**Background**

A maker of small automation cells builds a table-top cell that taps threads in small metal parts. An operator now moves the parts by hand from the feed lanes to the tapping station. The cell needs a SCARA robot with its controller built in and a vacuum gripper on its spindle.

**Goals**

- Reach 600 mm, vertical stroke 200 mm, load 6 kg on the spindle, gripper included.
- Press a part down with up to 83 N.
- Swing at least 120° to each side, and work as near as 180 mm to the base's axis in front of the robot.
- Swing 90° at full reach with 6 kg in 0.7 s or less.
- Return to a taught point within 0.05 mm.
- Pick 15 parts at once, from five lanes 22 mm apart in three rows 45 mm apart, at any height from the table top to 120 mm above it.
- Hold the load where it is when power fails. Stop through two channels, to ISO 10218-1.

**Constraints**

- Four M8 bolts on a 150 mm square in the table.
- The standing part stays within 200 mm width and 300 mm depth, mating plugs aside.
- At most 25 kg, so that two people can place it.
- Single-phase 230 V, 800 W. IP20, in a clean room-temperature shop at about 25 °C.
- No lead or hose may hang outside between the base and the outer arm, where lane guards would catch it.
- 4,000 robots a year, at a works cost of about €3,500.
- The maker's trade is machining and assembling automation equipment. There is money for at most eight forming tools, simple drilling jigs aside, and assembly is by hand at benches with small presses.

# The design

## What 6 kg at 600 mm asks

Mass budget: arm 2 with its drives 7.6 kg, arm 1 with what turns with it 3.7 kg, shaft and pipe 0.6 kg.

- **Inertia at J1**, with everything outboard taken at the links' far ends: (6 + 7.6 + 0.6) × 0.6² + 3.7 × 0.325² = 5.5 kg m², before the rotor.
- **The swing.** At 225°/s, 90° takes 0.4 s plus the ramp. To finish in 0.7 s the ramp needs 13 rad/s², or 72 N m.
- **Tilting moment at J1**, on the same assumption: 14.2 × 9.81 × 0.6 + 3.7 × 9.81 × 0.325 = 95 N m.
- **Lift:** 6.6 kg weighs 65 N. The 83 N push acts the other way.

## Where the controller goes, and other choices

| Question | Chosen | Rejected, and why |
|---|---|---|
| Controller | Power boards in a housing above J1, on a wedge-shaped column; arm 1 swings in the slot below | Power boards laid behind the base: even laid crosswise, 76 mm more on 264 mm depth gives 340 mm, over 300 |
| J1 and J2 gears | Strain wave | Planetary with 5 arcmin backlash: 0.9 mm of play at 600 mm |
| J2 drive | Hollow reducer and frameless motor | Solid-shaft motor and cup set: no way for the leads through a joint that turns 300° |
| Lift and roll | One ball screw spline shaft with two driven nuts | Screw beside a spindle: its crosshead needs 200 mm of travel inside arm 2, which is 179 mm high with its cover and would have to grow |
| Links | Castings | Milled from solid: arm 1 starts as a 437 × 124 × 46 mm block, 6.7 kg, mostly turned to chips |

The fixed housing above J1 lets the harness drop down that axis from above. J1 therefore needs no hollow drive. It gets a standard 60 mm motor and a cup set, and only J2 pays for a hollow unit. The cost aim settles that.

The links are 325 and 275 mm. Folded to 150°, they bring the spindle to √(325² + 275² − 2 × 325 × 275 × cos 30°) = 163 mm.

## Four axes, need against supply

| Axis | Drive | Needs | Gives |
|---|---|---|---|
| J1 | 300 W, 80:1 | 80 N m, with the rotor | 137 peak, 53 rated |
| J2 | 200 W, 50:1 | 43 N m, for 380°/s in 0.2 s with 14.2 × 0.275² + 0.22 for the rotor = 1.3 kg m² | 56 peak, 22 rated |
| J3 | 100 W, belt 36:54, lead 20 mm | 65 N to hold, 83 N to push | 360 peak, 120 rated |
| J4 | 100 W, two belts, 15:1 | 9 N m, for 1,800°/s in 0.05 s with a 6 kg, 120 mm square load | 12 peak, 4 rated |

J2's drive would be too weak at J1: 56 / 5.5 = 10 rad/s², and the swing takes 0.79 s.

The J1 bearing is a 35 × 95 × 15 crossed roller ring. The moment loads it with about 2 × 95 / 0.068 = 2.8 kN, against 22.3 kN static. Four 6 mm dowels on a 23 mm circle carry the torque from hub to arm: 137 / (4 × 0.0115) = 3.0 kN each.

The last roll belt pulls 12 / 0.0344 = 349 N. At 20 N per mm it needs 17.5 mm, so it is 20 mm wide. The other two are 9 mm.

Turning J4 alone would screw the shaft along, so the J3 motor follows it. For the same reason both motors have brakes. J3's 0.4 N m brake holds 0.4 × 1.5 × 2π / 0.02 = 188 N, against 65 N.

## Stopping an arm that overruns

J1 touches urethane pads at 132.5° and J2 at 150.2°. Steel shoes spread the screw heads' force over the J2 pads. By estimate a full-speed hit ends at 137.9° and 153.9°, just before arm 1 meets the column at 138.5° and arm 2 the upper housing at 154.0°. Clamp collars stop the shaft 4 mm beyond each end of its stroke.

## Pieces, and what each process asks

| Pieces | Material | Process and its demands |
|---|---|---|
| Base, arm 1, arm 2 frame, housing floor | A380 | Die-cast with drafted walls; the first three are ribbed and milled at the joints, the floor is only drilled and tapped |
| Housing, arm 2 and nose covers | PC-ABS V0 | Moulded; the two large covers have 2.5 mm walls |
| Gear housing, motor flange, elbow motor housing and cap, idler housing | 6061-T6 | Turned, then drilled |
| Rotor hub | 7075-T6 | Turned, seats ground; light, so the reducer has less to stop |
| Output hub, clamp ring, idler shaft, tube flange, stop collars | C45 | Turned; hub and idler shaft have ground seats |
| Stop dog, nut plate, idler plate | S235 | Laser-cut, drilled |
| Frame, mast, brackets, rear plate | DC01 | Laser-cut, bent where needed, zinc plated |
| Motor plates | 6061-T6 | Laser-cut, 6 mm, to lead heat into the tray's ribs |
| Gripper hub and plate | 6061-T6 | Milled, galleries drilled |
| Nut pulleys | 6061-T6 | Cut from pulley bar, bored, drilled |

Four dies and three moulds make seven forming tools. The other mechanical pieces made in-house are cut from bar, tube, plate or sheet. Both arms carry diagonal ribs against twisting, and a screwed cover closes arm 1 to a box.

Reducers, motors, bearings, belts, the shaft with its nuts, and the power supplies are bought.

## Power, leads and vacuum

Two 400 W supplies give 48 V and share the load. A 4.7 Ω resistor takes braking energy: 52² / 4.7 = 575 W in pulses. Each motor has its amplifier close by, so the three in arm 2 share one motor supply and one data pair.

Uncapped, the supplies would give 800 W, and 1,500 W for 3 s. The controller must therefore limit the motors' currents so that the two together never give more than 700 W, peaks included. With a tenth lost in them, that draws 700 / 0.9 = 778 W from the mains. By estimate the swing fits under the cap. With 0.6 kg m² for J1's rotor and wave generator, 0.7 s takes 6.1 × 13.1 = 80 N m, and 80 × 3.93 = 314 W at the end of the ramp. At 70% through the reducer and 80% through motor and amplifier, J1 then takes 314 / (0.7 × 0.8) = 561 W, which leaves 139 W for the logic and the other axes.

The harness passes J2 in a fixed tube with a 19 mm bore. Its hoses end in swivels above both joints. Its wires do twist, so it is a wearing part: all of them have plugs at both ends, except two earth leads that end in screwed lugs.

Vacuum goes down a pipe inside the hollow shaft to 15 cups. At 0.8 bar, a 12 mm sealing circle gives 113 mm² × 0.08 N/mm² = 9 N a cup. That doesn't hold a full load sideways: at the end of the 0.7 s swing's ramp a part feels √(7.9² + 9.3²) = 12 m/s², so 0.36 kg, a fifteenth of the 5.4 kg that the gripper leaves for parts, pulls 4.4 N, while a friction of about 0.5 gives 0.5 × (9 − 3.5) = 2.8 N. The buyer must give the parts' mass; heavy ones need larger cups.

Without a reserve the cups would drop their parts as soon as the cell's vacuum fails. So a kit in the robot's box goes into the cell's vacuum line: a non-return valve towards the pump, a 2 l tank and, in place of the cell's own vacuum valve, one that a spring holds open to the cups without power. While its vacuum falls from 0.8 to 0.4 bar, the tank takes in 2 × 0.4 = 0.8 l of air. A cup then still holds 4.5 N, against 5.4 × 9.81 / 15 = 3.5 N.

## Building and servicing it

1. Build the J1 drive on the bench and lower it into the base; fit the base's boards and arm 1.
2. Build arm 2 complete with its drives, set it on arm 1, and push the guide tube in from below.
3. Fit the upper housing's floor, frame, supplies and mast.
4. Lay the harnesses, close the rear plate and covers, then fit the gripper and feed pipe.

The rear plate comes off with its leads connected and stands on the table. Once the braking resistor and its heat shield are out, the base's board bracket comes out through the same opening and frees the J1 motor.

## Check against the brief

| Target | Verdict |
|---|---|
| Reach 600 mm, stroke 200 mm | Met: 325 + 275 = 600 mm; the collars allow 208 mm |
| 6 kg; 83 N push | Met at the spindle by calculation: 120 N rated at J3. The bellows cups under either load are to be tested |
| Swing 120°; 180 mm inner radius in front | Met: 132°; 163 mm. Far round to the side, the controller stops J2 sooner |
| 90° in 0.7 s | To be tested; 0.56 s calculated before the rotor and the cap on power, and by estimate 0.7 s keeps within the cap |
| 0.05 mm return | To be tested |
| 15 parts, 0 to 120 mm high | Met in pitch and height: cup tips travel from −56 to +144 mm. Missed in the swing with a full load, until the cups are larger |
| Load held without power | Met in height: brakes on J3 and J4, 188 N against 65 N. Missed sideways: J1 and J2 have no holding brakes and can be pushed. Before release each needs a holding brake that can be released by hand to free someone caught, and J2's drive must be given room for it, unless the buyer agrees that they stay free without power. The cups grip only while there is vacuum: when the cell's fails, the kit's tank keeps them gripping until about 0.8 l of air has leaked in, then they drop the parts; how long it holds 15 parts is to be tested |
| Two-channel stop, ISO 10218-1 | Not shown: two relay channels are planned, on boards still drawn bare. Their performance level must be calculated to ISO 13849-1, then tested |
| M8 bolts on 150 mm square | Met: four 9 mm holes, 150 × 150 mm |
| 200 × 300 mm | Met: 172 × 264 mm, cable gland included |
| 25 kg | Met as drawn: 22.6 kg; the missing brakes may add at most 2.4 kg |
| 230 V, 800 W | 230 V met: the supplies take 100 to 240 V. 800 W not shown: the 700 W cap must be set, and suffices only if the supplies are at least 700 / 800 = 87.5% efficient; otherwise it must be lower. Their losses and the average draw are to be tested |
| IP20; 25 °C | To be tested; encoders in arm 2 are estimated at 70 °C, to be checked against their maker's limit |
| No outside leads, base to outer arm | Met: they run inside arm 1; the one open hose stays on arm 2 |
| Eight forming tools | Met: seven |
| €3,500 | Not costed: prices at 4,000 a year and bench hours must be added up before release. Served by the plain J1 drive, the castings and the untooled sheet parts |

The model still lacks what the table asks for before release: the holding brakes on J1 and J2, with the room for J2's, the larger cups and the 700 W cap. The vacuum kit is fitted in the cell, and is in neither the model nor its parts list.

Weak spots, the first two still open:

- **Stiffness.** By estimate, 100 N sideways at the bottom of the stroke moves the tool 1.2 to 1.6 mm before the reducers give, and the arm swings at 16 to 19 Hz with 6 kg. The reducers' give must still be added. Settling time is the first thing to measure.
- **Overruns.** J2 has about 0.1° to spare after a full-speed hit, too little for an estimate. Its pads and range must move in by 3°; 147° still brings the spindle to 177 mm. Such a hit is a crash, after which pads and reducer are inspected.
- **A matched pair.** Output hub and arm 1 are reamed together, so they are replaced together.

design.py (build123d, millimetres) builds the pieces and their assembly, and ends with product, the parts list, where each made piece names the folder of its shop programs. Its other words: bodies: what moves as one, the first standing still; joins: how the copies of a body hold; joints: a tree, each at 0 in the pose drawn; couples: gears, screws, belts and cables; order: each copy with the way it comes from, and how far; show: about six seconds of the product at work; stands: false if it is held, hung or bolted down; mounted: what a wall, door or bench holds; part_of: the larger machine; yearly: how many are made in a year; spec: the ratings, loads, sizes and flows of such a product; drives: what moves each axis; tools: tool points with their payload; unit: two parts of one bought reducer or screw; harnesses: wires and cables with their ends, holds and runs, cut to length; tolerances: datums, sizes and fits that matter, by piece. Part 1 of 5:

FILE: design.py
"""Four-axis SCARA robot with built-in controller: 600 mm reach, 200 mm stroke, 6 kg, with a vacuum gripper."""

import math
from functools import cache

from build123d import *


# ---------------------------------------------------------------- Axes
# Links and covers have their origin on their joint's axis at table height, x along the link.
ARM1, ARM2, STROKE = 325, 275, 200
J1_RANGE, J2_RANGE, J4_RANGE = 132, 150, 360
J1_POSE, J2_POSE, J3_POSE, J4_POSE = -93, 116.5, 34, 67  # J3: below the top of the stroke

# ---------------------------------------------------------------- Shop standards
PITCH = {3: 0.5, 4: 0.7, 5: 0.8, 6: 1.0, 8: 1.25}  # ISO metric coarse
CLEAR = {3: 3.4, 4: 4.5, 5: 5.5, 6: 6.6, 8: 9}  # ISO 273 medium
SINK = {3: (6.5, 3.4), 4: (7.5, 4.4), 5: (9.5, 5.4)}  # counterbores for ISO 4762
PLAY, PILOT_PLAY = 0.04, 0.01  # taken off a spigot's diameter: turned, and ground where it centres a gear
SHAFT_FIT, BORE_FIT = 0.006, 0.01  # interference of a ball bearing's seats: k5 ground, M6 fine bored
LEAD_IN = 0.5
STOCK = 0.6  # on cast faces that are machined
DRAFT, SHUT_OFF = 1.5, 3  # degrees: on walls, and where a mould's cavity shuts on its core
COVER_WALL = 2.5
COVER_FILLET = COVER_WALL / 2
THIN, SHEET, PLATE, BOARD = 1, 2, 4, 1.6
CLINCH_D, CLINCH_L = 4.2, 8  # self-clinching M3 standoff
CLINCH_NUT = {3: (CLINCH_D, 6.3, 1.5), 4: (5.4, 7.9, 2)}  # hole, body, height
STUD_D, STUD_L, LUG_T = 4, 10, 0.8  # self-clinching earth stud, and the ring lug under its nut
PLAIN_WASHER, END_WASHER, EARTH_WASHER = (4.3, 9, 0.8), (4.3, 15, 1.25), (4.3, 8, 0.5)
TAB_W, TAB_X, TAB_H = 6.3, 7.5, 11  # angled blade terminal, DIN 46244
SUNK_HEAD = 17.9  # ISO 10642 M8
UP = (Align.CENTER, Align.CENTER, Align.MIN)


def polar(r, angle, centre=(0, 0)):
    return (centre[0] + r * math.cos(math.radians(angle)), centre[1] + r * math.sin(math.radians(angle)))


def circle_of(d, count, start=0, centre=(0, 0)):
    return [polar(d / 2, start + 360 * k / count, centre) for k in range(count)]


def corners(length, width, centre=(0, 0)):
    return [(centre[0] + i * length / 2, centre[1] + j * width / 2) for i in (-1, 1) for j in (-1, 1)]


def both_x(*points):
    return [(s * x, y) for x, y in points for s in (-1, 1)]


def both_y(*points):
    return [(x, s * y) for x, y in points for s in (-1, 1)]


def both_sides(line):
    return [[(x, s * y) for x, y in line] for s in (-1, 1)]


def shifted(points, by):
    return [(x + by[0], y + by[1]) for x, y in points]


def rise(run, angle):
    return run * math.tan(math.radians(angle))


# ---------------------------------------------------------------- Base
BASE_FRONT, BASE_REAR, BASE_HALF, BASE_WALL = -70, 170, 65, 4.5
BASE_TOE, BASE_KNEE, DECK_Z, DECK_END, DECK_T = -27, 138, 184, 100, 8
BASE_DRAFT, CORE_DRAFT, BASE_FLOOR = 0.6, 0.7, 4.5
FOOT_HALF, FOOT_FRONT, FOOT_T = 84, -39, 9
FOOT_BOLTS, BOLT_SEAT, FOOT_BOLT_L, WASHER_T = corners(150, 150, (0, 47)), 67.5, 25, 1.6
FOOT_POCKETS, FOOT_POCKET_X, FOOT_POCKET_DEPTH = ((-20, -5), (5, 58), (61, 114), (130, 166.5)), (66.5, 81), 6
FOOT_DOWELS = both_x((77, 0))  # 6 H7
COLUMN_TOP, COLUMN_PROW, COLUMN_NOSE, LEDGE_Z = 247, 92, 108, 192
COLUMN_SCREWS = both_x((10, 118), (21, 131))
RISER_HALF, RISER_FRONT = 44, 140  # the harness's way up the column
REAR_SCREWS = both_x((62, 26), (62, 93), (62, 160), (62, 222))  # x, z

# ---------------------------------------------------------------- End stops
# Urethane pads on cast lugs. J1's takes 35 J in 8 mm, at 11 kN.
# J2's takes the 20 J of arm, load and rotor in 5.5 mm, at 6 kN; a steel shoe spreads the screw head's force over its face, at 31 MPa.
STOP_R, STOP_HEAD, STOP_BOSS, STOP_THREAD = 85, 13, 15, 18
J1_MARGIN, J2_MARGIN = 0.5, 0.2  # degrees past the range, at which a pad is touched
J1_STOP_Y, J2_STOP_Y = 19, 16
J1_STOP_X, J2_STOP_X = math.sqrt(STOP_R**2 - J1_STOP_Y**2), ARM1 - math.sqrt(STOP_R**2 - J2_STOP_Y**2)
DOG_SPAN, DOG_ANGLE, DOG_T = (70, 97), 20, 10  # the steel dog under arm 1
# A pad's inner radius, length, thickness and height
J1_PAD, J2_PAD, STOP_LUG_T = (74, 28, 18, 9), (71, 28, 12, 7), 6
SHOE_T, ELBOW_LUG_H = 5, 8
# The angle from the link's middle line to a pad's face
J1_PAD_ANGLE = 180 - J1_RANGE - J1_MARGIN - DOG_ANGLE
J2_PAD_ANGLE = 180 - J2_RANGE - J2_MARGIN - math.degrees(math.asin(J2_STOP_Y / STOP_R) + math.asin(STOP_HEAD / 2 / STOP_R))
LIMIT_HOLES = both_x(polar(STOP_R, 48))  # M8, closed by flush plugs or by the installer's stop bolts, which end J1 at 113 degrees

# ---------------------------------------------------------------- Upper housing
FLOOR_T, HOUSING_TOP, HOUSING_FRONT, HOUSING_HALF = 5, 434, -70, 65
HOUSING_Z = COLUMN_TOP + FLOOR_T
HOUSING_LEAN, HOUSING_DRAFT = 2, 0.7
SLOPE_START, SLOPE_END_Z, LIP_Y, LIP_Z = 94, 393, 186, 374
EAR_FRONT, EAR_TOP, EAR_T = 124, 271, 4
INDICATORS = [(-9 + 13.5 * k, 415) for k in range(2)] + [(-9 + 13.5 * k, 403) for k in range(4)]  # x, z
LAMP_AT, LAMP_D, LAMP_H, LENS_THREAD, LAMP_RIM = (30, 50), 28, 15, 20, (36, 1.5)
HOUSING_SCREWS = [(-30, 8), (30, 8), (-30, 50)]
VENTS = [(12 * i - 36 + 6 * (j % 2), 110 + 11 * j) for j in range(6) for i in range(7 - j % 2)]
VENT_MESH, VENT_MESH_Y = (92, 78, 0.5), 137  # width, length, thickness; its 0.8 mm openings make the roof IP4X

# ---------------------------------------------------------------- Arm 1
ARM1_Z, ARM1_TOP, ROOT_R, TIP_R, ARM1_WALL = 195, 241, 62, 50, 4.5
ARM1_FLOOR, ROOT_POCKET, LANE, RIB = 8, 112, 19, 3
LANE_START, LANE_LEAN = 49, 5  # the lane opens into the root's pocket on a leaning plane, where the die's halves shut
# Diagonal ribs against twisting: at full depth beside the cable lane, and above the harness across it
ARM1_TRUSS = [(53, 58), (J1_STOP_X, LANE), (115, 56), (146, LANE), (176, 54), (206, LANE), (234, 51.5), (258, LANE), (280, 49.5), (302, LANE + 1)]
LANE_TRUSS, LANE_RIB_Z = [(J1_STOP_X, -LANE), (115, LANE), (146, -LANE), (176, LANE), (208, -LANE), (J2_STOP_X, LANE), (274, -LANE)], 223
ROOT_WELL, ROOT_RIB, ROOT_RIBS = 55, 3.5, range(45, 360, 45)  # a ring and ribs that lead the arm's moment to the bearing
TIP_WELL, TIP_RIBS = 56, (-90, -30, 30, 90)  # and the same round the elbow's seat
ROOT_SEAT_Z, SPOT_FACE = ARM1_Z + ARM1_FLOOR - 0.5, 9.5  # under the root screws' washers
J1_STOPS, J2_STOPS = both_y((J1_STOP_X, J1_STOP_Y)), both_y((J2_STOP_X, J2_STOP_Y))
NOTCH, NOTCH_AT = 3, (-ROOT_R, 0)  # the mark in the root's rim that shows J1's zero
CAP_SCREWS, GROMMET_HOLE = circle_of(110, 4, 45), 42
BELLY_SCREWS = both_y((115, 51.5), (176, 49.5), (234, 47), (280, 45), (370, 8))  # the cover closes the channel to a box
CLIP_X, ARM1_EARTH_X, CLIP_OFFSET, CLIP_Z, BUNDLE, WIRES = (137, 155), 208, 11, 222, 13, 6.5

# ---------------------------------------------------------------- Arm 2
ARM2_Z, ARM2_RIM, ARM2_HALF, ARM2_TAIL, NOSE_R = 250, 295, 72, -84, 54
ARM2_SPLAY, ARM2_CORNER, ARM2_WALL, ARM2_FLOOR = 7.5, 34, 3.5, 5
HOOD_STEP, HOOD_LEAN, HOOD_TOP, HOOD_BLEND = 2.5, 2, 429, 8
# x, height of the roof, half its flat width, fall of the facets beside it
ROOF = [(-95, 396, 36, 0.8), (-55, HOOD_TOP, 36, 0.8), (118, HOOD_TOP, 36, 0.8), (192, 396, 31, 1.35), (265, 376, 18, 1.35)]
TURRET_R, TURRET_TOP, TURRET_STEP, TURRET_LEDGE, TURRET_BLEND, TURRET_BORE = 25, 383, 373, 2, 1.5, 40
SLEEVE_D, SLEEVE_Z, SLEEVE_L = 2 * (TURRET_R - COVER_WALL), 316, 63.5  # lines the turret down to the ball nut
HOOD_SCREWS = both_y((236, 53), (-77, 18))
SCOOPS, SCOOP_R, SCOOP_FILLET = both_y((237, 62), (-86.5, 18)), 14, 1
WELL_AT, WELL, USER_Z = 51, (122, 63), 412  # the sunk user plate
NOSE_COVER, NOSE_STEP = [(41, ARM2_Z), (40.5, 237), (29, 224), (28.5, 213)], 1.5
NOSE_FLANGE, NOSE_SCREWS = 50.5, [polar(45.5, angle) for angle in (90, 180, 270)]

# ---------------------------------------------------------------- J1 drive
# Turned pieces are rows of (diameter, from, to), at their heights above the table.
RING_D, RING_TOP, GEAR_D, GEAR_Z = 131, 192, 100, 128
BEARING_BORE, BEARING_D, BEARING_W = 35, 95, 15  # bolted crossed roller bearing
BEARING_Z = ARM1_Z - BEARING_W
SPLINE_D, SPLINE_W, CUP_D, CUP_DEPTH, CUP_BOSS_T, CUP_Z = 85, 10, 63.5, 21.8, 5.3, 170  # strain wave cup set, size 25
SPLINE_Z = CUP_Z - CUP_DEPTH
GENERATOR_HUB, MOTOR_COLLAR = 5.2, 14
GENERATOR_Z = SPLINE_Z - SPLINE_W - GENERATOR_HUB
SEAL_BORE, SEAL_D, SEAL_W, SEAL_Z = 55, 68, 8, 171
J1_MOTOR_Z = 121
O_RING_BORE, O_RING_CORD, GROOVE_W, GROOVE_Z = 82, 2, 2.6, GEAR_Z + 2.4
FACE_RING, FACE_GROOVE_W, FACE_GROOVE_DEPTH = (54, 1.5), 2, 1.15  # the O-ring on the motor's face
RING_SCREWS = circle_of(114, 8, 22.5)
OUTER_SCREWS, INNER_SCREWS = circle_of(83, 8), circle_of(45, 8, 22.5)
SPLINE_SCREWS, CUP_SCREWS = circle_of(75, 12, 15), circle_of(30, 8)
MOTOR_FLANGE_SCREWS = circle_of(92.5, 6)
# frame, body length, pilot, bolt circle, shaft, shaft length, encoder diameter
BIG_MOTOR, SMALL_MOTOR, ENCODER_T, MOTOR_EAR = (60, 70, 50, 70, 11, 27, 50), (40, 58, 30, 46, 8, 22, 38), 14, 5
J1_MOTOR_SCREWS, SMALL_MOTOR_SCREWS = circle_of(BIG_MOTOR[3], 4, 45), circle_of(SMALL_MOTOR[3], 2, 45)
GEAR_HOUSING = ([(GEAR_D - PLAY, GEAR_Z, DECK_Z), (RING_D, DECK_Z, RING_TOP)],
                [(SPLINE_D, GEAR_Z, SPLINE_Z), (66, SPLINE_Z, SEAL_Z), (SEAL_D, SEAL_Z, BEARING_Z), (BEARING_D, BEARING_Z, RING_TOP)])
MOTOR_FLANGE = ([(GEAR_D - 1, J1_MOTOR_Z, GEAR_Z), (SPLINE_D - PLAY, GEAR_Z, GEAR_Z + 5.5)], [(BIG_MOTOR[2], J1_MOTOR_Z, GEAR_Z + 5.5)])
CUP_BOSS, CUP_BORE, CUP_THREAD, CUP_DRILL, CLAMP_RING_T = 40, 20, 7.6, 9.1, 4.7
# Four dowels take the torque from the hub straight into arm 1: 3 kN each at 137 N m
DOWEL, DOWELS, DOWEL_Z, HUB_END = (6, 16), circle_of(23, 4), 190, 198
DOWEL_OVER, DOWEL_DRILL, DOWEL_SEAT = 0.01, 5.8, 5.98  # m6; an undersize reamer goes through arm and hub together, then the arm is opened to H7
HUB_RECESS_Z, DOWEL_TOP, DOWEL_FLOOR = HUB_END + 0.5, DOWEL_Z + DOWEL[1], DOWEL_Z - 3
OUTPUT_HUB = ([(CUP_BORE - PILOT_PLAY, CUP_Z - 4, CUP_Z), (CUP_BOSS, CUP_Z, SEAL_Z), (SEAL_BORE, SEAL_Z, BEARING_Z), (BEARING_BORE - PILOT_PLAY, BEARING_Z, HUB_END)],)
CLAMP_RING = ([(CUP_BOSS + 2 * LEAD_IN, 0, CLAMP_RING_T)], [(18, 0, CLAMP_RING_T)])

# ---------------------------------------------------------------- J2 drive
UNIT_FLANGE, UNIT_FLANGE_T, UNIT_BODY, UNIT_DEPTH, UNIT_BORE = 95, 8, 74, 25.5, 21  # hollow strain wave unit, size 20
OUTPUT_D, OUTPUT_Z, INPUT_D = 62, ARM1_TOP - 1, 34
UNIT_Z = OUTPUT_Z + 19
INPUT_Z, SEAT_TOP, ELBOW_PAD_Z = UNIT_Z + 31.5, UNIT_Z + 6.5, OUTPUT_Z - 6.5
OUTPUT_THREAD, INPUT_THREAD = 6, 4.5  # depth of the unit's tapped holes
UNIT_SCREWS, OUTPUT_SCREWS, INPUT_SCREWS = circle_of(84, 12), circle_of(46, 8, 22.5), circle_of(27.5, 6)
ELBOW_SCREWS = [(ARM1 + x, y) for x, y in OUTPUT_SCREWS]
STATOR_D, STATOR_STACK, ROTOR_BORE, STATOR_Z = 70, 10, 40, 297  # frameless motor 70 x 10
CAN_TOP, CAN_FLANGE_T, CAP_TOP = 317, 6, 325
TAIL_BEARING, TAIL_BEARING_Z = (40, 52, 7), 316  # 6808
CAN_SCREWS, CAN_CAP_SCREWS, DECK_POSTS, ENCODER_SCREWS = circle_of(91, 4, 45), circle_of(76.5, 4, 20), circle_of(76.5, 4, 45), circle_of(64, 2)
HOLLOW_ENCODER_T, ENCODER_CLAMP_Z, ROTOR_HUB_TOP = 10, CAP_TOP + 13, 341
STATOR_LEAD, LEAD_HOLE = (0, 31.5), 5
MOTOR_CAN = ([(100, SEAT_TOP, SEAT_TOP + CAN_FLANGE_T), (83, SEAT_TOP + CAN_FLANGE_T, CAN_TOP)],
             [(UNIT_BODY, SEAT_TOP, 286), (66, 286, STATOR_Z), (STATOR_D, STATOR_Z, CAN_TOP)])
MOTOR_CAP = ([(STATOR_D - PLAY, CAN_TOP - 2, CAN_TOP), (83, CAN_TOP, CAP_TOP)],
             [(TAIL_BEARING[1] - BORE_FIT, CAN_TOP - 2, TAIL_BEARING_Z + TAIL_BEARING[2]), (49, TAIL_BEARING_Z + TAIL_BEARING[2], CAP_TOP)])
ROTOR_HUB = ([(44, INPUT_Z - 3.5, STATOR_Z - 1), (ROTOR_BORE + SHAFT_FIT, STATOR_Z - 1, CAP_TOP), (ROTOR_BORE - PLAY / 2, CAP_TOP, ROTOR_HUB_TOP)],
             [(INPUT_D, INPUT_Z - 3.5, INPUT_Z), (UNIT_BORE, INPUT_Z, INPUT_Z + 4), (INPUT_D, INPUT_Z + 4, ROTOR_HUB_TOP)])
TUBE_D, TUBE_WALL, TUBE_SEAT, TUBE_L, TUBE_FIT, BUSH_LIP = 20, 0.5, 10, 112, 0.04, 3
TUBE_Z, TUBE_SPIGOT, TUBE_FLANGE_D, BELL_R = ELBOW_PAD_Z - PLATE, 24, 54, 2.5
TUBE_FLANGE = ([(28, TUBE_Z - BUSH_LIP, TUBE_Z), (TUBE_FLANGE_D, TUBE_Z, ELBOW_PAD_Z), (TUBE_SPIGOT - PLAY, ELBOW_PAD_Z, TUBE_Z + TUBE_SEAT)],
               [(TUBE_D - 2 * TUBE_WALL, TUBE_Z - BUSH_LIP, TUBE_Z), (TUBE_D - PLAY - TUBE_FIT, TUBE_Z, TUBE_Z + TUBE_SEAT)])

# ---------------------------------------------------------------- J3 and J4
SHAFT_D, SHAFT_BORE, LEAD, SHAFT_Z, FREE_END = 20, 14, 20, 137, 30
COLLAR_D, COLLAR_W, OVERTRAVEL = 37, 11, 4
COLLAR_SCREW_X, COLLAR_SEAT = 13.6, 4
NUT_RING, NUT_FLANGE, NUT_FLANGE_T, NUT_D, NUT_NOSE = 56, 72, 6, 42, 10  # rotary nuts of a 20 x 20 ball screw spline
PLATE_TOP, MOTOR_PLATE_T = ARM2_RIM + PLATE, 6
SCREW_NUT_TOP, SPLINE_NUT_Z = 325, SHAFT_Z + FREE_END + COLLAR_W + J3_POSE + OVERTRAVEL
# The shaft is as long as its stroke needs
SHAFT_L = SCREW_NUT_TOP + OVERTRAVEL + STROKE - J3_POSE + COLLAR_W - SHAFT_Z
NUT_RING_SCREWS, NUT_SCREWS = circle_of(64, 6, 30), circle_of(31, 6)
SPLINE_RING_SCREWS = [(ARM2 + x, y) for x, y in NUT_RING_SCREWS]
NUT_PLATE_SCREWS = [polar(42.5, angle, (ARM2, 0)) for angle in (-80, 20, 120)]
ACCESSORY_HOLES = both_y((190, 52), (210, 52))
BELT_PITCH, BELT_LAND, BELT_BACK = 3, 0.38, 0.88  # 3GT; a belt may pull with 20 N a mm of width
GROOVE_DEPTH, GROOVE_R, FLANK_R, FLANK_OFFSET, CREST_R = 1.14, 0.85, 1.52, 0.61, 0.25  # the 3GT tooth form
# teeth of the large pulley, the small pulley and the belt; width; height of its middle
LIFT_BELT, FIRST_BELT, SECOND_BELT = (54, 36, 150, 9, 285.5), (60, 16, 96, 9, 285.5), (72, 18, 120, 20, 268)
LIFT_ANGLE, FIRST_ANGLE, SECOND_ANGLE = 167.5, 180, 196.5  # from the large pulley to the small


def pitch_radius(teeth):
    return teeth * BELT_PITCH / (2 * math.pi)


def tip_radius(teeth):
    return pitch_radius(teeth) - BELT_LAND


def tooth_arcs(teeth):
    """A pulley's outline as arcs through three points: the root, flank and rounded crest on each side of a groove, then the land."""
    root, flank = (0, GROOVE_DEPTH - GROOVE_R), (-FLANK_OFFSET, 0)  # centres: along the rim, and down from it
    low, high = math.degrees(math.atan2(root[1], FLANK_OFFSET)), math.degrees(math.asin(CREST_R / (FLANK_R + CREST_R)))
    crest = polar(FLANK_R + CREST_R, high, flank)
    side = [polar(GROOVE_R, (90 + low) / 2, root), *(polar(FLANK_R, a, flank) for a in (low, (low + high) / 2, high)), *(polar(CREST_R, a, crest) for a in (225, 270))]
    step = 2 * math.pi * tip_radius(teeth) / teeth
    tooth = [(0, GROOVE_DEPTH), *side, (step / 2, 0), *[(step - s, depth) for s, depth in reversed(side)]]
    points = [polar(tip_radius(teeth) - depth, 360 / teeth * (k + s / step)) for k in range(teeth) for s, depth in tooth]
    return list(zip(points[::2], points[1::2], points[2::2] + points[:1]))


def centres(belt):
    """The distance between the pulleys at which the belt is taut."""
    large, small = pitch_radius(belt[0]), pitch_radius(belt[1])
    free = belt[2] * BELT_PITCH - math.pi * (large + small)
    return (free + math.sqrt(free**2 - 8 * (large - small) ** 2)) / 4


LIFT_MOTOR_AT = polar(centres(LIFT_BELT), LIFT_ANGLE, (ARM2, 0))
IDLER_AT = polar(centres(SECOND_BELT), SECOND_ANGLE, (ARM2, 0))
ROLL_MOTOR_AT = polar(centres(FIRST_BELT), FIRST_ANGLE, IDLER_AT)
# The slots of the plates. The idler's front post stands midway between the strands of the second belt
MOTOR_SLOTS, IDLER_SLOTS = circle_of(56, 2), [polar(38, SECOND_ANGLE - 180), polar(38, FIRST_ANGLE)]
LIFT_POSTS = [polar(x, LIFT_ANGLE - 180, LIFT_MOTOR_AT) for x, _ in MOTOR_SLOTS]
ROLL_POSTS, IDLER_POSTS = shifted(MOTOR_SLOTS, ROLL_MOTOR_AT), shifted(IDLER_SLOTS, IDLER_AT)
SPINE_POSTS, DECK_PROP, POST_THREAD = [(174, 20), (210, 20)], (120, 0), 11
POSTS = LIFT_POSTS + ROLL_POSTS + IDLER_POSTS + SPINE_POSTS
# Diagonal ribs against twisting. The tall ones carry the motor plates and lead the motors' heat to the tray; the low ones pass under the belts
CROSS_RIB_X, LOW_RIB_TOP, LOW_RIB = ROLL_POSTS[1][0], 277, 3.6
TALL_RIBS = [[(26, 70), (CROSS_RIB_X, 31), ROLL_POSTS[1], (26, -70)], [(CROSS_RIB_X, 8), LIFT_POSTS[1], (120, 70)], [(70, 70), LIFT_POSTS[1], (102, -6.4)],
             [ROLL_POSTS[1], (92, -70)], [(CROSS_RIB_X, -22), DECK_PROP], [LIFT_POSTS[0], SPINE_POSTS[0]], [ROLL_POSTS[0], IDLER_POSTS[1]],
             *zip(NUT_PLATE_SCREWS, ((284, -51), (324, 18), (266, 53)))]
LOW_RIBS = [[(98, -70), IDLER_POSTS[1], SPINE_POSTS[1], NUT_PLATE_SCREWS[2]], [(162, -66), IDLER_POSTS[1], DECK_PROP, LIFT_POSTS[0], (174, 65), (197, 32.2), SPINE_POSTS[1]],
            [(120, 70), LIFT_POSTS[0]], [(172, -4.9), SPINE_POSTS[0], HOOD_SCREWS[1]], [(78, -14.8), (74, 22.4)]]
LIFT_PULLEY_Z, ROLL_PULLEY_Z = PLATE_TOP - NUT_NOSE, ARM2_Z + NUT_NOSE  # their seats on the nuts
# Their bores: a 42 H7 recess centres each on its nut
LIFT_PULLEY = [(21.5, 280, LIFT_PULLEY_Z), (NUT_D, LIFT_PULLEY_Z, LIFT_PULLEY_Z + 3)]
ROLL_PULLEY = [(NUT_D, ROLL_PULLEY_Z - 3, ROLL_PULLEY_Z), (21.5, ROLL_PULLEY_Z, ROLL_PULLEY_Z + 6), (54, ROLL_PULLEY_Z + 6, 278.5)]
IDLER_BEARING, IDLER_BEARINGS_Z, IDLER_TOP = (10, 26, 8), (296, 311), 319  # 6000
IDLER_END = IDLER_TOP + 0.5  # the end washer seats on the shaft, so its screw puts no load on the balls
IDLER_SEAT, IDLER_LAND_Z = IDLER_BEARING[1] - BORE_FIT, IDLER_BEARINGS_Z[0] + IDLER_BEARING[2]
IDLER_BODY, PULLEY_BORE, LARGE_BORE, FLAT = 32, 8, 12, 0.5
IDLER_HOUSING = ([(IDLER_BODY - PLAY, IDLER_BEARINGS_Z[0], PLATE_TOP), (54, PLATE_TOP, PLATE_TOP + MOTOR_EAR), (IDLER_BODY, PLATE_TOP + MOTOR_EAR, IDLER_TOP)],
                 [(IDLER_SEAT, IDLER_BEARINGS_Z[0], IDLER_LAND_Z), (23, IDLER_LAND_Z, IDLER_BEARINGS_Z[1]), (IDLER_SEAT, IDLER_BEARINGS_Z[1], IDLER_TOP)])
IDLER_SHAFT = ([(PULLEY_BORE - PLAY, 257, 279), (LARGE_BORE - PLAY, 279, 294), (14.5, 294, IDLER_BEARINGS_Z[0]), (IDLER_BEARING[0] + SHAFT_FIT, IDLER_BEARINGS_Z[0], IDLER_END)],)
SHAFT_FLAT = PULLEY_BORE / 2 - FLAT  # from the axis
PULLEY_SCREW_Z, PULLEY_HUB_Z = 7.8, 10.5  # above the belt's middle
KEY, SMALL_KEY = (4, 12, 2.5, 1.8), (2, 16, 1.2, 1)  # DIN 6885 A: width, length, depth in the shaft and in the hub
IDLER_KEYS = [(SMALL_KEY, PULLEY_BORE, SECOND_BELT[4]), (KEY, LARGE_BORE, FIRST_BELT[4] + 1)]  # with the shaft's size and their height
BRAKE_D, BRAKE_T, BRAKE_SCREWS = 40, 20, circle_of(31, 3, 60)

# ---------------------------------------------------------------- Gripper
HUB_W, HUB_CORNER, GRIPPER_W, GRIPPER_T, GRIPPER_CORNER = 46, 8, 120, 10, 3
GRIPPER_TOP, HUB_TOP = SHAFT_Z - 3, SHAFT_Z + FREE_END
HUB_SCREWS, HUB_CLAMP, HUB_SEAT, SLIT = corners(28, 28), (-16, 157), 9, 1.5
CUP_ROWS, CUP_LANES, GALLERY_X = (-45, 0, 45), (-44, -22, 0, 22, 44), 33
CUPS = [(x, y) for y in CUP_ROWS for x in CUP_LANES]
VACUUM_PORTS, ELBOW_MOUTH = [(GALLERY_X, -12), (GALLERY_X, 34)], (17, 0, 11.5)
PORT_THREAD, NIPPLE_H, SWIVEL_BODY, SWIVEL_L = 3.2, 3, 14, 22  # M5 fittings
# A pipe leads the vacuum down the hollow shaft. Its rotary elbow stays above the turret at the bottom of the stroke
FEED_PIPE_D, FEED_PIPE_WALL, FEED_PIPE_L, FEED_PIPE_THREAD = 8, 2, 415, 5
FEED_PORT, FEED_PIPE_Z, ROTARY_MOUTH = (0, 0), GRIPPER_TOP + NIPPLE_H, (20, 0, 13)

# ---------------------------------------------------------------- Controller
# Boards: length, width, and their mounting holes
AMPLIFIER, DRIVE_BOARD, CONTROL_BOARD = (80, 52, corners(72, 44)), (100, 92, corners(92, 84)), (80, 182, corners(72, 174))
INDICATOR_BOARD, INDICATOR_AT, PIPE_D = (80, 36, both_x((35, 4))), (4, 404), 3
PSU, PSU_Y, PSU_Z, LONG_STANDOFF = (76, 127), 76, HOUSING_Z + 13, 40
PSU_POSTS = corners(64.8, 115.6, (0, PSU_Y))  # the holes of a 3 x 5 inch open-frame supply
FRAME_HALF, FRAME_FRONT, FRAME_H = 56, 22, 93
FRAME_SCREWS, FRAME_REAR_SCREWS = both_x((45, 42), (45, 110)), both_x((45, 275), (45, 330))
LID_TAB, LID_SCREW = 15, (PSU_Y, HOUSING_Z + FRAME_H - 8)  # y, z
LID_NOTCH = (36, 142)  # x, y: the corner that the harness passes, behind the power boards
MAST_HALF, MAST_Y, MAST_SCREWS, MAST_ARCH, MAST_TIE, THROAT = 45, -BUNDLE / 2, both_x((35, -22)), 374, (-21, 398), 36
MANIFOLD, MANIFOLD_X, MANIFOLD_Z, PORT_PITCH = (40, 15), 6, 390, 13  # length, and the side of its square bar
MANIFOLD_PORTS, MANIFOLD_SCREWS = [(k * PORT_PITCH, 0) for k in (-1, 0, 1)], both_x((PORT_PITCH / 2, MANIFOLD[1] / 2))
RISER_Y, RISER_TIE_Z, ROOF_TIE_Y, WALL_TIE_Y, MOUNT_H = 152, 318, 64, 70, 4
BRACKET_Y, BRACKET_X, BRACKET_EARS = 58, 56, (76, 140)
BRACKET_SCREWS, BASE_EARTH = both_x(*((BRACKET_X, z) for z in BRACKET_EARS)), (BRACKET_X, 110)  # x, z
J1_AMP_AT, DRIVE_BOARD_AT = (0, 47), (0, 125)  # on the bracket
RESISTOR, RESISTOR_Y, RESISTOR_SCREWS = (58, 44, 14), 146, both_x((35, 0))  # the braking resistor's body, on thermal paste on the base's floor
SHIELD, OUTLET, OUTLETS = (90, 46), (16, 3.5), [(8 * k, 16) for k in range(-4, 5)]  # air from the fan comes down the column, and leaves under the heat shield
POWER_SOCKET_AT, POWER_PEGS, LAN_PEGS, USB_LEGS = (41, -9.5), both_y((-2.3, 8)), both_x((5.7, -3.7)), both_x((6, 0))  # of the Mega-Fit, RJ45 and USB-B sockets
CONTROL_AT = (-14, 129)  # x, z
# Rear sockets: x, z, length and height of what passes the plate
SOCKETS = {"Emergency": (-14, 159, 40, 9), "Pendant": (-14, 137, 26, 9), "Input": (-14, 113, 42, 12), "Output": (-14, 91, 31, 12), "LAN": (-28, 62, 16.5, 17), "USB": (0, 62, 12, 11)}
REAR_AIR, GLAND_AT = [(42, 72), (42, 94), (42, 116)], (41, 46)
REAR_EARTHS = [(42, 140), (4, 230), (42, 162), (-16, 230)]  # studs for the cord, the arms, the base and the upper housing
FRAME_EARTH, SUPPLY_TIE = (46, 125), (124, HOUSING_Z + 12)  # x, y on the frame's floor; y, z on its wall
FAN_AT, FAN, FAN_T, FILTER_T = (0, 300), 60, 15, 6
FILTER_HALF, GRILLE_T, CATCH = 32, 1.5, (20, 0.4, 1)  # the grille's two catches: width, barb, height
FAN_SCREWS = corners(50, 50, FAN_AT)
SHORT_STANDOFF = 20
ARM_DECK_Z = CAP_TOP + SHORT_STANDOFF
J2_AMP_X = -40
USER_POSTS = [DECK_POSTS[0], DECK_POSTS[3], DECK_PROP]
USER_AIR, BUTTON_AT, HAND_SOCKET_X = [(3, -10), (3, 10), (18, 0)], (77, 8), 98
SPINE_X, SPINE_HALF, SPINE_TOP, J3_AMP_Z, J4_AMP_Z = 191, 42, 379, 343, 351
PANEL_THREAD, GLAND_THREAD, LAMP_THREAD, DSUB_SPAN = 12, 16, 22, 33.3  # D-sub shell A, DIN 41652
JACK_POSTS, JACK_POST_L = {"Emergency": 47, "Pendant": DSUB_SPAN}, 5  # shells B and A
REAR_POSTS = [at for name, span in JACK_POSTS.items() for at in circle_of(span, 2, 0, SOCKETS[name][:2])]
HAND_SCREWS, DECK_EARTH = both_y((HAND_SOCKET_X, DSUB_SPAN / 2)), (4, -32)
MAST_TOP, CLIP_REACH = HOUSING_TOP - COVER_WALL, 13
INDICATOR_PLUG, DECK_TIE_Z = (-22, -4), ARM_DECK_Z + 43


# ================================================================ Features
def disc(d, z0, z1, points=((0, 0),), mode=Mode.ADD, plane=Plane.XY):
    """Cylinders from z0 to z1 at the points of a plane."""
    with Locations(*[plane.location * Pos(x, y, min(z0, z1)) for x, y in points]):
        Cylinder(d / 2, abs(z1 - z0), align=UP, mode=mode)


def bore(d, z0, z1, points=((0, 0),), plane=Plane.XY):
    disc(d, z0, z1, points, Mode.SUBTRACT, plane)


def tapped(m, z, depth, points, plane=Plane.XY):
    """Blind threads from z, downward if depth is negative; the tap drill goes three pitches further."""
    bore(m, z, z + depth, points, plane)
    bore(m - PITCH[m], z, z + depth + math.copysign(3 * PITCH[m], depth), points, plane)


def counterbored(m, z_head, z_far, points):
    bore(CLEAR[m], z_head, z_far, points)
    bore(SINK[m][0], z_head, z_head + math.copysign(SINK[m][1], z_far - z_head), points)


def lead_in(d, z, way, at=(0, 0), size=LEAD_IN):
    """Chamfers the mouth at z of a bore that runs on upward (way 1) or downward (-1)."""
    with Locations(Location((*at, z), (0 if way > 0 else 180, 0, 0))):
        Cone(d / 2 + size, d / 2 - size, 2 * size, align=UP, mode=Mode.SUBTRACT)


def block(xs, ys, zs, mode=Mode.ADD):
    with Locations((sum(xs) / 2, sum(ys) / 2, sum(zs) / 2)):
        Box(*(abs(b - a) for a, b in (xs, ys, zs)), mode=mode)


def bosses(d, z_tip, z_root, points, mode=Mode.ADD, draft=DRAFT):
    """Drafted round bosses, d across at the tip."""
    height = abs(z_root - z_tip)
    with Locations(*[Location((x, y, z_tip), (0 if z_root > z_tip else 180, 0, 0)) for x, y in points]):
        Cone(d / 2, d / 2 + rise(height, draft), height, align=UP, mode=mode)


def outline(points, plane=Plane.XY, radius=0):
    """A sketch of one polygon, its corners rounded."""
    turn = sum(a[0] * b[1] - a[1] * b[0] for a, b in zip(points, [*points[1:], points[0]]))
    with BuildSketch(plane) as sketch:
        Polygon(*(points if turn > 0 else points[::-1]), align=None)
        if radius:
            fillet(sketch.vertices(), radius)
    return sketch.sketch


def panel(xs, ys, radius=0, plane=Plane.XY):
    return outline([(xs[0], ys[0]), (xs[1], ys[0]), (xs[1], ys[1]), (xs[0], ys[1])], plane, radius)


def mirrored(half):
    """A whole outline from its right half."""
    return [*half, *[(-x, y) for x, y in reversed(half)]]


def prism(sketch, z0, z1, taper=0, mode=Mode.ADD):
    """Extrudes a plan from z0 to z1; it narrows by the taper on the way."""
    start = Plane((0, 0, z0), z_dir=(0, 0, z1 - z0))
    with BuildPart(mode=Mode.PRIVATE) as solid:
        extrude(sketch.moved(Pos(0, 0, z0)), amount=abs(z1 - z0), dir=start.z_dir)
        if taper:
            draft(solid.faces().filter_by(Axis.Z, reverse=True), start, taper)
    add(solid.part, mode=mode)


def ribs(lines, z_tip, z_root, t=RIB, taper=DRAFT):
    """Leaves drafted ribs in a room, along each line of points; they are t thick at the tip."""
    section = mirrored([(t / 2, z_tip), (t / 2 + rise(abs(z_root - z_tip), taper), z_root)])
    for line in lines:
        for a, b in zip(line, line[1:]):
            along = Vector(b) - Vector(a)
            across = Plane(a, x_dir=(-along.Y, along.X, 0), z_dir=along)
            extrude(outline(section, across), amount=along.length, dir=along, mode=Mode.SUBTRACT)


def turned(profile, mode=Mode.ADD):
    """Revolves an outline of (radius, z) about the z axis."""
    revolve(outline(profile, Plane.XZ), Axis.Z, mode=mode)


def stepped(steps, inside=False):
    """The contour (radius, z) of a row of (diameter, from, to), with a lead-in on each edge that stands out."""
    way, points = (1 if inside else -1), []
    for k, (d, z0, z1) in enumerate(steps):
        free = [not 0 <= n < len(steps) or way * (steps[n][0] - d) > 3 * LEAD_IN for n in (k - 1, k + 1)]
        points += [(d / 2 + way * LEAD_IN, z0), (d / 2, z0 + LEAD_IN)] if free[0] else [(d / 2, z0)]
        points += [(d / 2, z1 - LEAD_IN), (d / 2 + way * LEAD_IN, z1)] if free[1] else [(d / 2, z1)]
    return points


def lathe_body(outside, inside=None):
    hole = stepped(inside, True) if inside else [(0, outside[0][1]), (0, outside[-1][2])]
    turned(stepped(outside) + hole[::-1])


def flange(a, b, height, t=SHEET, plane=Plane.XY):
    """Bends a flange up from the edge a-b of a sheet that lies on the plane, left of that edge. Inner radius t."""
    start, end = plane.from_local_coords(a), plane.from_local_coords(b)
    along = (end - start).normalized()
    with BuildSketch(Plane(start, x_dir=along.cross(plane.z_dir), z_dir=-along)) as section:
        with Locations((0, 2 * t)):
            Circle(2 * t)
            Circle(t, mode=Mode.SUBTRACT)
        Rectangle(2 * t, 2 * t, align=Align.MIN, mode=Mode.INTERSECT)
        with Locations((t, 2 * t)):
            Rectangle(t, height - 2 * t, align=Align.MIN)
    extrude(section.sketch, amount=(end - start).length, dir=along)


def hexagon(flats, z0, z1, mode=Mode.ADD):
    prism(outline(circle_of(flats / math.cos(math.pi / 6), 6)), z0, z1, mode=mode)


# ================================================================ Base
def base_plan(half, draft):
    return outline(mirrored([(half, BASE_FRONT), (half + rise(BASE_REAR - BASE_FRONT, draft), BASE_REAR)]))


def column_plan(inset):
    """The column is a wedge, so that arm 1 can swing back beside it."""
    prow, nose = COLUMN_PROW + inset * math.sqrt(2), COLUMN_NOSE + inset
    return outline(mirrored([(nose - prow, nose), (BASE_REAR + 20 - prow, BASE_REAR + 20)]), radius=6)


def side_view(points, mode=Mode.ADD):
    """Extrudes an outline of (y, z) right across the base."""
    extrude(outline(points, Plane.YZ), amount=2 * FOOT_HALF, both=True, mode=mode)


def column(inset, top, draft):
    with BuildPart() as wedge:
        prism(column_plan(inset), BASE_KNEE, top + 5, CORE_DRAFT)
        side_view([(COLUMN_NOSE - 5, 0), (BASE_REAR, 0), (BASE_REAR, top + rise(BASE_REAR - COLUMN_NOSE + 5, draft)), (COLUMN_NOSE - 5, top)], Mode.INTERSECT)
    return wedge.part


def pad_point(angle, r, behind):
    """A point behind the face of a stop pad; that face lies on a radius, at an angle from the x axis."""
    return polar(behind, angle - 90, polar(r, angle))


def shoulder_lugs():
    """Two lugs on the deck that back the J1 pads, and three ribs that prop them against each other."""
    inner, length, thick, high = J1_PAD
    lug = [pad_point(J1_PAD_ANGLE, r, behind)[::-1] for r, behind in
           ((inner, thick), (inner + length, thick), (inner + length, thick + STOP_LUG_T), (inner, thick + STOP_LUG_T))]
    with BuildPart() as lugs:
        prism(outline(lug, radius=1.5), DECK_Z - 0.5, DECK_Z + high, DRAFT)
        mirror(about=Plane.YZ)
        for r in (inner + RIB, inner + length / 2, inner + length - RIB):
            y, x = pad_point(J1_PAD_ANGLE, r, thick + STOP_LUG_T / 2)
            prism(panel((-x, x), (y - 2, y + 2)), DECK_Z - 0.5, DECK_Z + high - 0.5, DRAFT)
    return lugs.part


def floor_height(y):
    return BASE_FLOOR + rise(BASE_REAR - y, CORE_DRAFT)


@cache
def base_skin():
    length = BASE_REAR - FOOT_FRONT
    with BuildPart() as foot:
        prism(outline(mirrored([(FOOT_HALF, FOOT_FRONT), (FOOT_HALF + rise(length, BASE_DRAFT), BASE_REAR)])), -STOCK, 2 * FOOT_T)
        fillet(foot.edges().filter_by(Axis.Z).group_by(Axis.Y)[0], 8)
        side_view([(FOOT_FRONT, -5), (BASE_REAR, -5), (BASE_REAR, FOOT_T + 0.3 + rise(length, BASE_DRAFT)), (FOOT_FRONT, FOOT_T + 0.3)], Mode.INTERSECT)
    with BuildPart() as skin:
        side_view([(BASE_TOE, 0), (BASE_REAR, 0), (BASE_REAR, DECK_Z + 9), (DECK_END, DECK_Z), (BASE_FRONT, DECK_Z), (BASE_FRONT, BASE_KNEE), (BASE_TOE, FOOT_T - 2)])
        fillet(skin.edges().filter_by(Axis.X).filter_by_position(Axis.Z, BASE_KNEE - 1, BASE_KNEE + 1), 25)
        add(column(-3, LEDGE_Z, 1))
        add(column(0, COLUMN_TOP + 0.2, BASE_DRAFT))
        prism(base_plan(BASE_HALF, BASE_DRAFT), 0, HOUSING_TOP, mode=Mode.INTERSECT)
        fillet([e for e in skin.edges() if e.center().Y < BASE_TOE + 1 and abs(e.center().X) > BASE_HALF - 1], 8)
        fillet([e for e in skin.edges() if abs(e.center().Z - DECK_Z) < 0.1 and e.center().Y < DECK_END / 2], 2)
        add(foot.part)
        fillet([e for e in skin.edges().filter_by(Axis.X) if abs(e.center().Y - BASE_TOE) < 3 and e.center().Z > FOOT_T], 3)
        bosses(RING_D - 4, DECK_Z + STOCK, DECK_Z - 1, [(0, 0)], draft=10)
        add(shoulder_lugs())
    return skin.part


def riser_plan():
    return outline(mirrored([(RISER_HALF - 2, RISER_FRONT), (RISER_HALF, BASE_REAR)]))


@cache
def base_room():
    front, toe, roof = BASE_FRONT + BASE_WALL, BASE_TOE + BASE_WALL, DECK_Z - DECK_T
    with BuildPart() as rib:  # ends in a seat for the board bracket
        prism(panel((-7.5, 7.5), (-3.5, 3.5), 3), 0, BRACKET_Y - BASE_FRONT, -BASE_DRAFT)
    with BuildPart() as room:
        side_view([(toe, floor_height(toe)), (BASE_REAR, BASE_FLOOR), (BASE_REAR, roof + 11), (DECK_END, roof + 1.7), (front, roof), (front, BASE_KNEE)])
        add(column(BASE_WALL, COLUMN_TOP - DECK_T, 1.2))
        prism(base_plan(BASE_HALF - BASE_WALL, CORE_DRAFT), 0, HOUSING_TOP, mode=Mode.INTERSECT)
        fillet([e for e in room.edges() if e.center().Y < toe - 1 and abs(e.center().X) > BASE_HALF / 2], 4)
        prism(riser_plan(), COLUMN_TOP - DECK_T - 2, COLUMN_TOP + 3)
        for x, z in REAR_SCREWS:  # ribs that end in the rear plate's screw bosses
            with Locations(Location((x, BASE_REAR, z), (90, 0, 0))):
                Cone(4, 4 + rise(BASE_REAR - BASE_FRONT, CORE_DRAFT), BASE_REAR - BASE_FRONT, align=UP, mode=Mode.SUBTRACT)
        with Locations(*[Location((x + math.copysign(4, x), BRACKET_Y, z), (90, 0, 0)) for x, z in (*BRACKET_SCREWS, BASE_EARTH)]):
            add(rib.part, mode=Mode.SUBTRACT)
    return room.part


def base_pockets():
    """Formed by the slides: the gear bore from above, and pockets under the foot."""
    with BuildPart() as core:
        for span in FOOT_POCKETS:
            prism(panel(FOOT_POCKET_X, span, 3), -1, FOOT_POCKET_DEPTH, 4)
        mirror(about=Plane.YZ)
        prism(panel((-FOOT_POCKET_X[0], FOOT_POCKET_X[0]), (FOOT_FRONT + 3, BASE_TOE), 3), -1, FOOT_POCKET_DEPTH, 4)
        bosses(7, FOOT_T - 1.5, -1, FOOT_BOLTS, draft=4)
        bosses(4, FOOT_T - 1.5, -1, FOOT_DOWELS, draft=4)
        bosses(GEAR_D - 2 * STOCK - 1, DECK_Z - DECK_T - 1, DECK_Z + 2, [(0, 0)], draft=3)
    return core.part


def make_base():
    with BuildPart() as base:
        add(base_skin())
        add(base_room(), mode=Mode.SUBTRACT)
        add(base_pockets(), mode=Mode.SUBTRACT)
        bore(RING_D, DECK_Z, DECK_Z + 2)
        bore(GEAR_D, DECK_Z - DECK_T - 1, DECK_Z)
        lead_in(GEAR_D, DECK_Z, -1)
        bore(5, DECK_Z - DECK_T - 1, DECK_Z, RING_SCREWS)
        bore(8, DECK_Z - DECK_T - 1, DECK_Z, LIMIT_HOLES)
        block((-FOOT_HALF, FOOT_HALF), (0, BASE_REAR), (COLUMN_TOP, COLUMN_TOP + 5), Mode.SUBTRACT)
        bore(5, COLUMN_TOP - DECK_T - 2, COLUMN_TOP, COLUMN_SCREWS)
        block((-2 * FOOT_HALF, 2 * FOOT_HALF), (BASE_FRONT, BASE_REAR), (-5, 0), Mode.SUBTRACT)
        bore(CLEAR[8], 0, FOOT_T, FOOT_BOLTS)
        for s in (-1, 1):
            block((s * BOLT_SEAT, s * 2 * FOOT_HALF), (FOOT_FRONT, BASE_REAR), (FOOT_T, FOOT_T + 6), Mode.SUBTRACT)
        bore(6, 0, FOOT_T + 3, FOOT_DOWELS)
        bore(4, 0, FOOT_T, shifted(RESISTOR_SCREWS, (0, RESISTOR_Y)))
        tapped(4, -BRACKET_Y, 9, [*BRACKET_SCREWS, BASE_EARTH], Plane.XZ)
        tapped(4, -BASE_REAR, 9, REAR_SCREWS, Plane.XZ)
    return base.part


# ================================================================ Upper housing
def housing_front(z):
    return HOUSING_FRONT + rise(z - HOUSING_Z, HOUSING_LEAN)


def housing_slope(inset):
    """The lower and upper end (y, z) of the roof's sloping part."""
    return [(LIP_Y - inset, SLOPE_END_Z - 0.6 * inset), (SLOPE_START - 0.2 * inset, HOUSING_TOP - inset)]

def housing_body(inset):
    """The cover's outside, or its inside one wall further in."""
    low, top, half = HOUSING_Z - inset, HOUSING_TOP - inset, HOUSING_HALF - inset
    with BuildPart() as body:
        side_view([(housing_front(low) + inset, low), (LIP_Y + 4 - inset, low), *housing_slope(inset), (housing_front(top) + inset, top)])
        front_view = mirrored([(half - rise(z - HOUSING_Z, HOUSING_DRAFT), z) for z in (low - 1, top + 1)])
        extrude(outline(front_view, Plane.XZ), amount=2 * LIP_Y, both=True, mode=Mode.INTERSECT)
        fillet([e for e in body.edges() if e.center().Y < HOUSING_FRONT / 2 and abs(e.center().X) > 1], 12 - inset)
        fillet([e for e in body.edges().filter_by(Axis.X) if e.center().Y > 0 and e.center().Z > LIP_Z], 8 - inset)
        fillet([e for e in body.edges() if e.center().Z > top - 0.1 and e.center().Y < 0], 3.5 - inset)
    return body.part


@cache
def housing_cover_skin():
    with BuildPart() as skin:
        add(housing_body(0))
        bosses(LAMP_RIM[0], HOUSING_TOP + LAMP_RIM[1], HOUSING_TOP - 1, [LAMP_AT], draft=30)
    return skin.part


def rear_opening():
    """Opens the cover for the rear plate. All its sides lean, so that the mould can shut on them."""
    low, top, half = HOUSING_Z - 2, LIP_Z + 3, HOUSING_HALF + 8
    with BuildPart() as opening:
        prism(panel((-half, half), (BASE_REAR + 1, LIP_Y + 12)), low, top, SHUT_OFF)
        side_view([(BASE_REAR, low), (LIP_Y + 14, low), (LIP_Y + 6, top), (BASE_REAR + 6, LIP_Z)], Mode.INTERSECT)
    return opening.part


@cache
def housing_cover_room():
    with BuildPart() as room:
        add(housing_body(COVER_WALL))
        add(rear_opening())
        notch = mirrored([(11, HOUSING_Z - 2), (10, HOUSING_Z + 2.5)])
        extrude(outline(notch, Plane.XZ.offset(-HOUSING_FRONT)), amount=5, both=True)
    return room.part


def housing_cover_windows():
    with BuildPart() as pins:
        bosses(LAMP_D + 1.2, HOUSING_TOP - 4, HOUSING_TOP + 3, [LAMP_AT])
        bosses(CLEAR[4], HOUSING_TOP - 4, HOUSING_TOP + 1, HOUSING_SCREWS)
        for x, y in VENTS:
            z = HOUSING_TOP - (y - SLOPE_START) * (HOUSING_TOP - SLOPE_END_Z) / (LIP_Y - SLOPE_START)
            bosses(7.5, z - 6, z + 4, [(x, y)], draft=3)
    return pins.part


def make_housing_cover():
    with BuildPart() as cover:
        add(housing_cover_skin())
        add(housing_cover_room(), mode=Mode.SUBTRACT)
        add(housing_cover_windows(), mode=Mode.SUBTRACT)
        bore(PIPE_D, -HOUSING_FRONT, -HOUSING_FRONT - 14, INDICATORS, Plane.XZ)
    return cover.part


@cache
def housing_floor_skin():
    inner = HOUSING_HALF + 0.3
    outer = inner + EAR_T
    with BuildPart() as skin:
        plan = mirrored([(HOUSING_HALF - 12, HOUSING_FRONT + 4), (HOUSING_HALF - 1, HOUSING_FRONT + 22), (HOUSING_HALF - 1, EAR_FRONT - 8), (outer + 0.5, EAR_FRONT - 2), (outer + 0.5, BASE_REAR)])
        prism(outline(plan, radius=2), COLUMN_TOP, HOUSING_Z, 2)
        for s in (-1, 1):  # ears that hold the cover's rear corners
            prism(panel((s * inner, s * outer), (EAR_FRONT, BASE_REAR - 0.5), 1.5), HOUSING_Z - 1, EAR_TOP, DRAFT)
        bosses(6.5, PSU_Z, HOUSING_Z - 1, PSU_POSTS, draft=3)
    return skin.part


def housing_floor_windows():
    with BuildPart() as pins:
        bosses(THROAT, COLUMN_TOP - 1, HOUSING_Z + 1, [(0, 0)], draft=20)
        prism(panel((-RISER_HALF, RISER_HALF), (RISER_FRONT + 3, BASE_REAR + 10), 5), HOUSING_Z + 1, COLUMN_TOP - 1, 4)
    return pins.part


def make_housing_floor():
    with BuildPart() as floor:
        add(housing_floor_skin())
        add(housing_floor_windows(), mode=Mode.SUBTRACT)
        bore(CLEAR[5], COLUMN_TOP, HOUSING_Z, COLUMN_SCREWS)
        bore(4, COLUMN_TOP, HOUSING_Z, FRAME_SCREWS + MAST_SCREWS)
        tapped(3, PSU_Z, -8, PSU_POSTS)
    return floor.part


# ================================================================ Arm 1
def arm1_plan(inset):
    lean = 90 - math.degrees(math.asin((ROOT_R - TIP_R) / ARM1))
    root, tip = ROOT_R - inset, TIP_R - inset
    with BuildSketch() as plan:
        with BuildLine():
            ThreePointArc(polar(root, lean), (-root, 0), polar(root, -lean))
            Line(polar(root, -lean), polar(tip, -lean, (ARM1, 0)))
            ThreePointArc(polar(tip, -lean, (ARM1, 0)), (ARM1 + tip, 0), polar(tip, lean, (ARM1, 0)))
            Line(polar(tip, lean, (ARM1, 0)), polar(root, lean))
        make_face()
    return plan.sketch


@cache
def arm1_skin():
    with BuildPart() as skin:
        prism(arm1_plan(0), ARM1_Z - STOCK, ARM1_TOP, 1)
        fillet(skin.edges().group_by(Axis.Z)[-1], 2.5)
    return skin.part


def lane_mouth():
    return Plane((LANE_START, 0, ARM1_Z), z_dir=(1, 0, -rise(1, LANE_LEAN)))


@cache
def arm1_room():
    """The channel, open below: a cable lane between two long ribs, a truss on each side and above it, and a well round the elbow's seat."""
    low, roof, elbow = ARM1_Z - 1, ARM1_TOP - ARM1_WALL, (ARM1, 0)
    with BuildPart() as room:
        prism(arm1_plan(ARM1_WALL), low, roof, DRAFT)
        fillet(room.edges().group_by(Axis.Z)[-1], 2)
        bosses(ROOT_POCKET + 6, low, roof, [(0, 0)], Mode.SUBTRACT)
        prism(panel((-2 * ROOT_R, ROOT_POCKET / 4), (-2 * ROOT_R, 2 * ROOT_R)), roof, low, DRAFT, Mode.SUBTRACT)
        ribs(both_sides(ARM1_TRUSS) + [[polar(r, angle, elbow) for r in (TIP_WELL / 2, TIP_R - 2)] for angle in TIP_RIBS], low, roof, taper=1)
        bosses(TIP_WELL + 2 * RIB + 2, low, roof, [elbow], Mode.SUBTRACT, 1)
        prism(panel((0, ARM1), (-LANE - RIB / 2 - 1, LANE + RIB / 2 + 1)), roof, low, DRAFT, Mode.SUBTRACT)
        with BuildPart():
            prism(panel((0, ARM1), (-LANE + RIB / 2, LANE - RIB / 2), 2), low, roof, DRAFT)
            split(bisect_by=lane_mouth())
        ribs([LANE_TRUSS], LANE_RIB_Z, roof)
        bosses(TIP_WELL + 2 * RIB + 2, LANE_RIB_Z, roof, [elbow], Mode.SUBTRACT)
        bosses(TIP_WELL, ELBOW_PAD_Z - STOCK, low, [elbow])
        bosses(STOP_BOSS, low, roof, J1_STOPS, Mode.SUBTRACT, CORE_DRAFT)
        bosses(5, roof - 5, low, J1_STOPS, draft=1)
        bosses(STOP_BOSS, ARM1_TOP - STOP_THREAD - 7, roof, J2_STOPS, Mode.SUBTRACT)
        bosses(6, low, roof, BELLY_SCREWS, Mode.SUBTRACT, 1)
        for x in (*CLIP_X, ARM1_EARTH_X):
            prism(panel((x - 4.3, x + 4.3), (CLIP_OFFSET - 4.5, LANE + 1), 2), roof, CLIP_Z, 3, Mode.SUBTRACT)
        turned([(28, low), (ROOT_R - ARM1_WALL + 0.5, low), (ROOT_R - ARM1_WALL - 0.5, ARM1_Z + 1.5), (29, ARM1_Z + 1.5)])  # clears the bearing's outer ring
        bosses(BEARING_BORE - 2, HUB_RECESS_Z - STOCK, low, [(0, 0)], draft=5)
    return room.part


@cache
def arm1_pockets():
    """Open above: the root's ribbed pocket, which meets the cable lane, and the cored bores."""
    floor, top = ARM1_Z + ARM1_FLOOR, ARM1_TOP - 3
    spread = rise(top - floor, DRAFT)
    rib = mirrored([(ROOT_RIB / 2 + spread, floor), (ROOT_RIB / 2, top)])
    ring = ROOT_WELL / 2 + ROOT_RIB / 2 + spread
    with BuildPart() as web:
        turned(shifted(rib, (ring, 0)))
        for angle in ROOT_RIBS:
            extrude(outline(rib, Plane.YZ.rotated((0, 0, angle)).offset(ring)), amount=ROOT_R - ring)
        for y in (-LANE, LANE):
            extrude(outline(shifted(rib, (y, 0)), Plane.YZ.offset(ROOT_WELL / 2 - 4)), amount=ROOT_R)
        prism(panel((0, ROOT_R), (5 - LANE, LANE - 5)), floor - 1, ARM1_TOP, -DRAFT, Mode.SUBTRACT)
    with BuildPart() as pocket:
        bosses(ROOT_POCKET, floor, ARM1_TOP + 1, [(0, 0)])
        fillet(pocket.edges().group_by(Axis.Z)[0], 2)
        add(web.part, mode=Mode.SUBTRACT)
        split(bisect_by=lane_mouth(), keep=Keep.BOTTOM)
        bosses(6.5, ARM1_TOP + 1, ARM1_Z, CAP_SCREWS, Mode.SUBTRACT, CORE_DRAFT)
        bosses(BEARING_BORE - 1, DOWEL_TOP, floor, [(0, 0)], Mode.SUBTRACT, 5)
        bosses(5, ARM1_TOP - STOP_THREAD, ARM1_TOP + 1, J2_STOPS)
        bosses(TUBE_SPIGOT - 2.5, ELBOW_PAD_Z - 2, ARM1_TOP + 1, [(ARM1, 0)], draft=3)
    return pocket.part
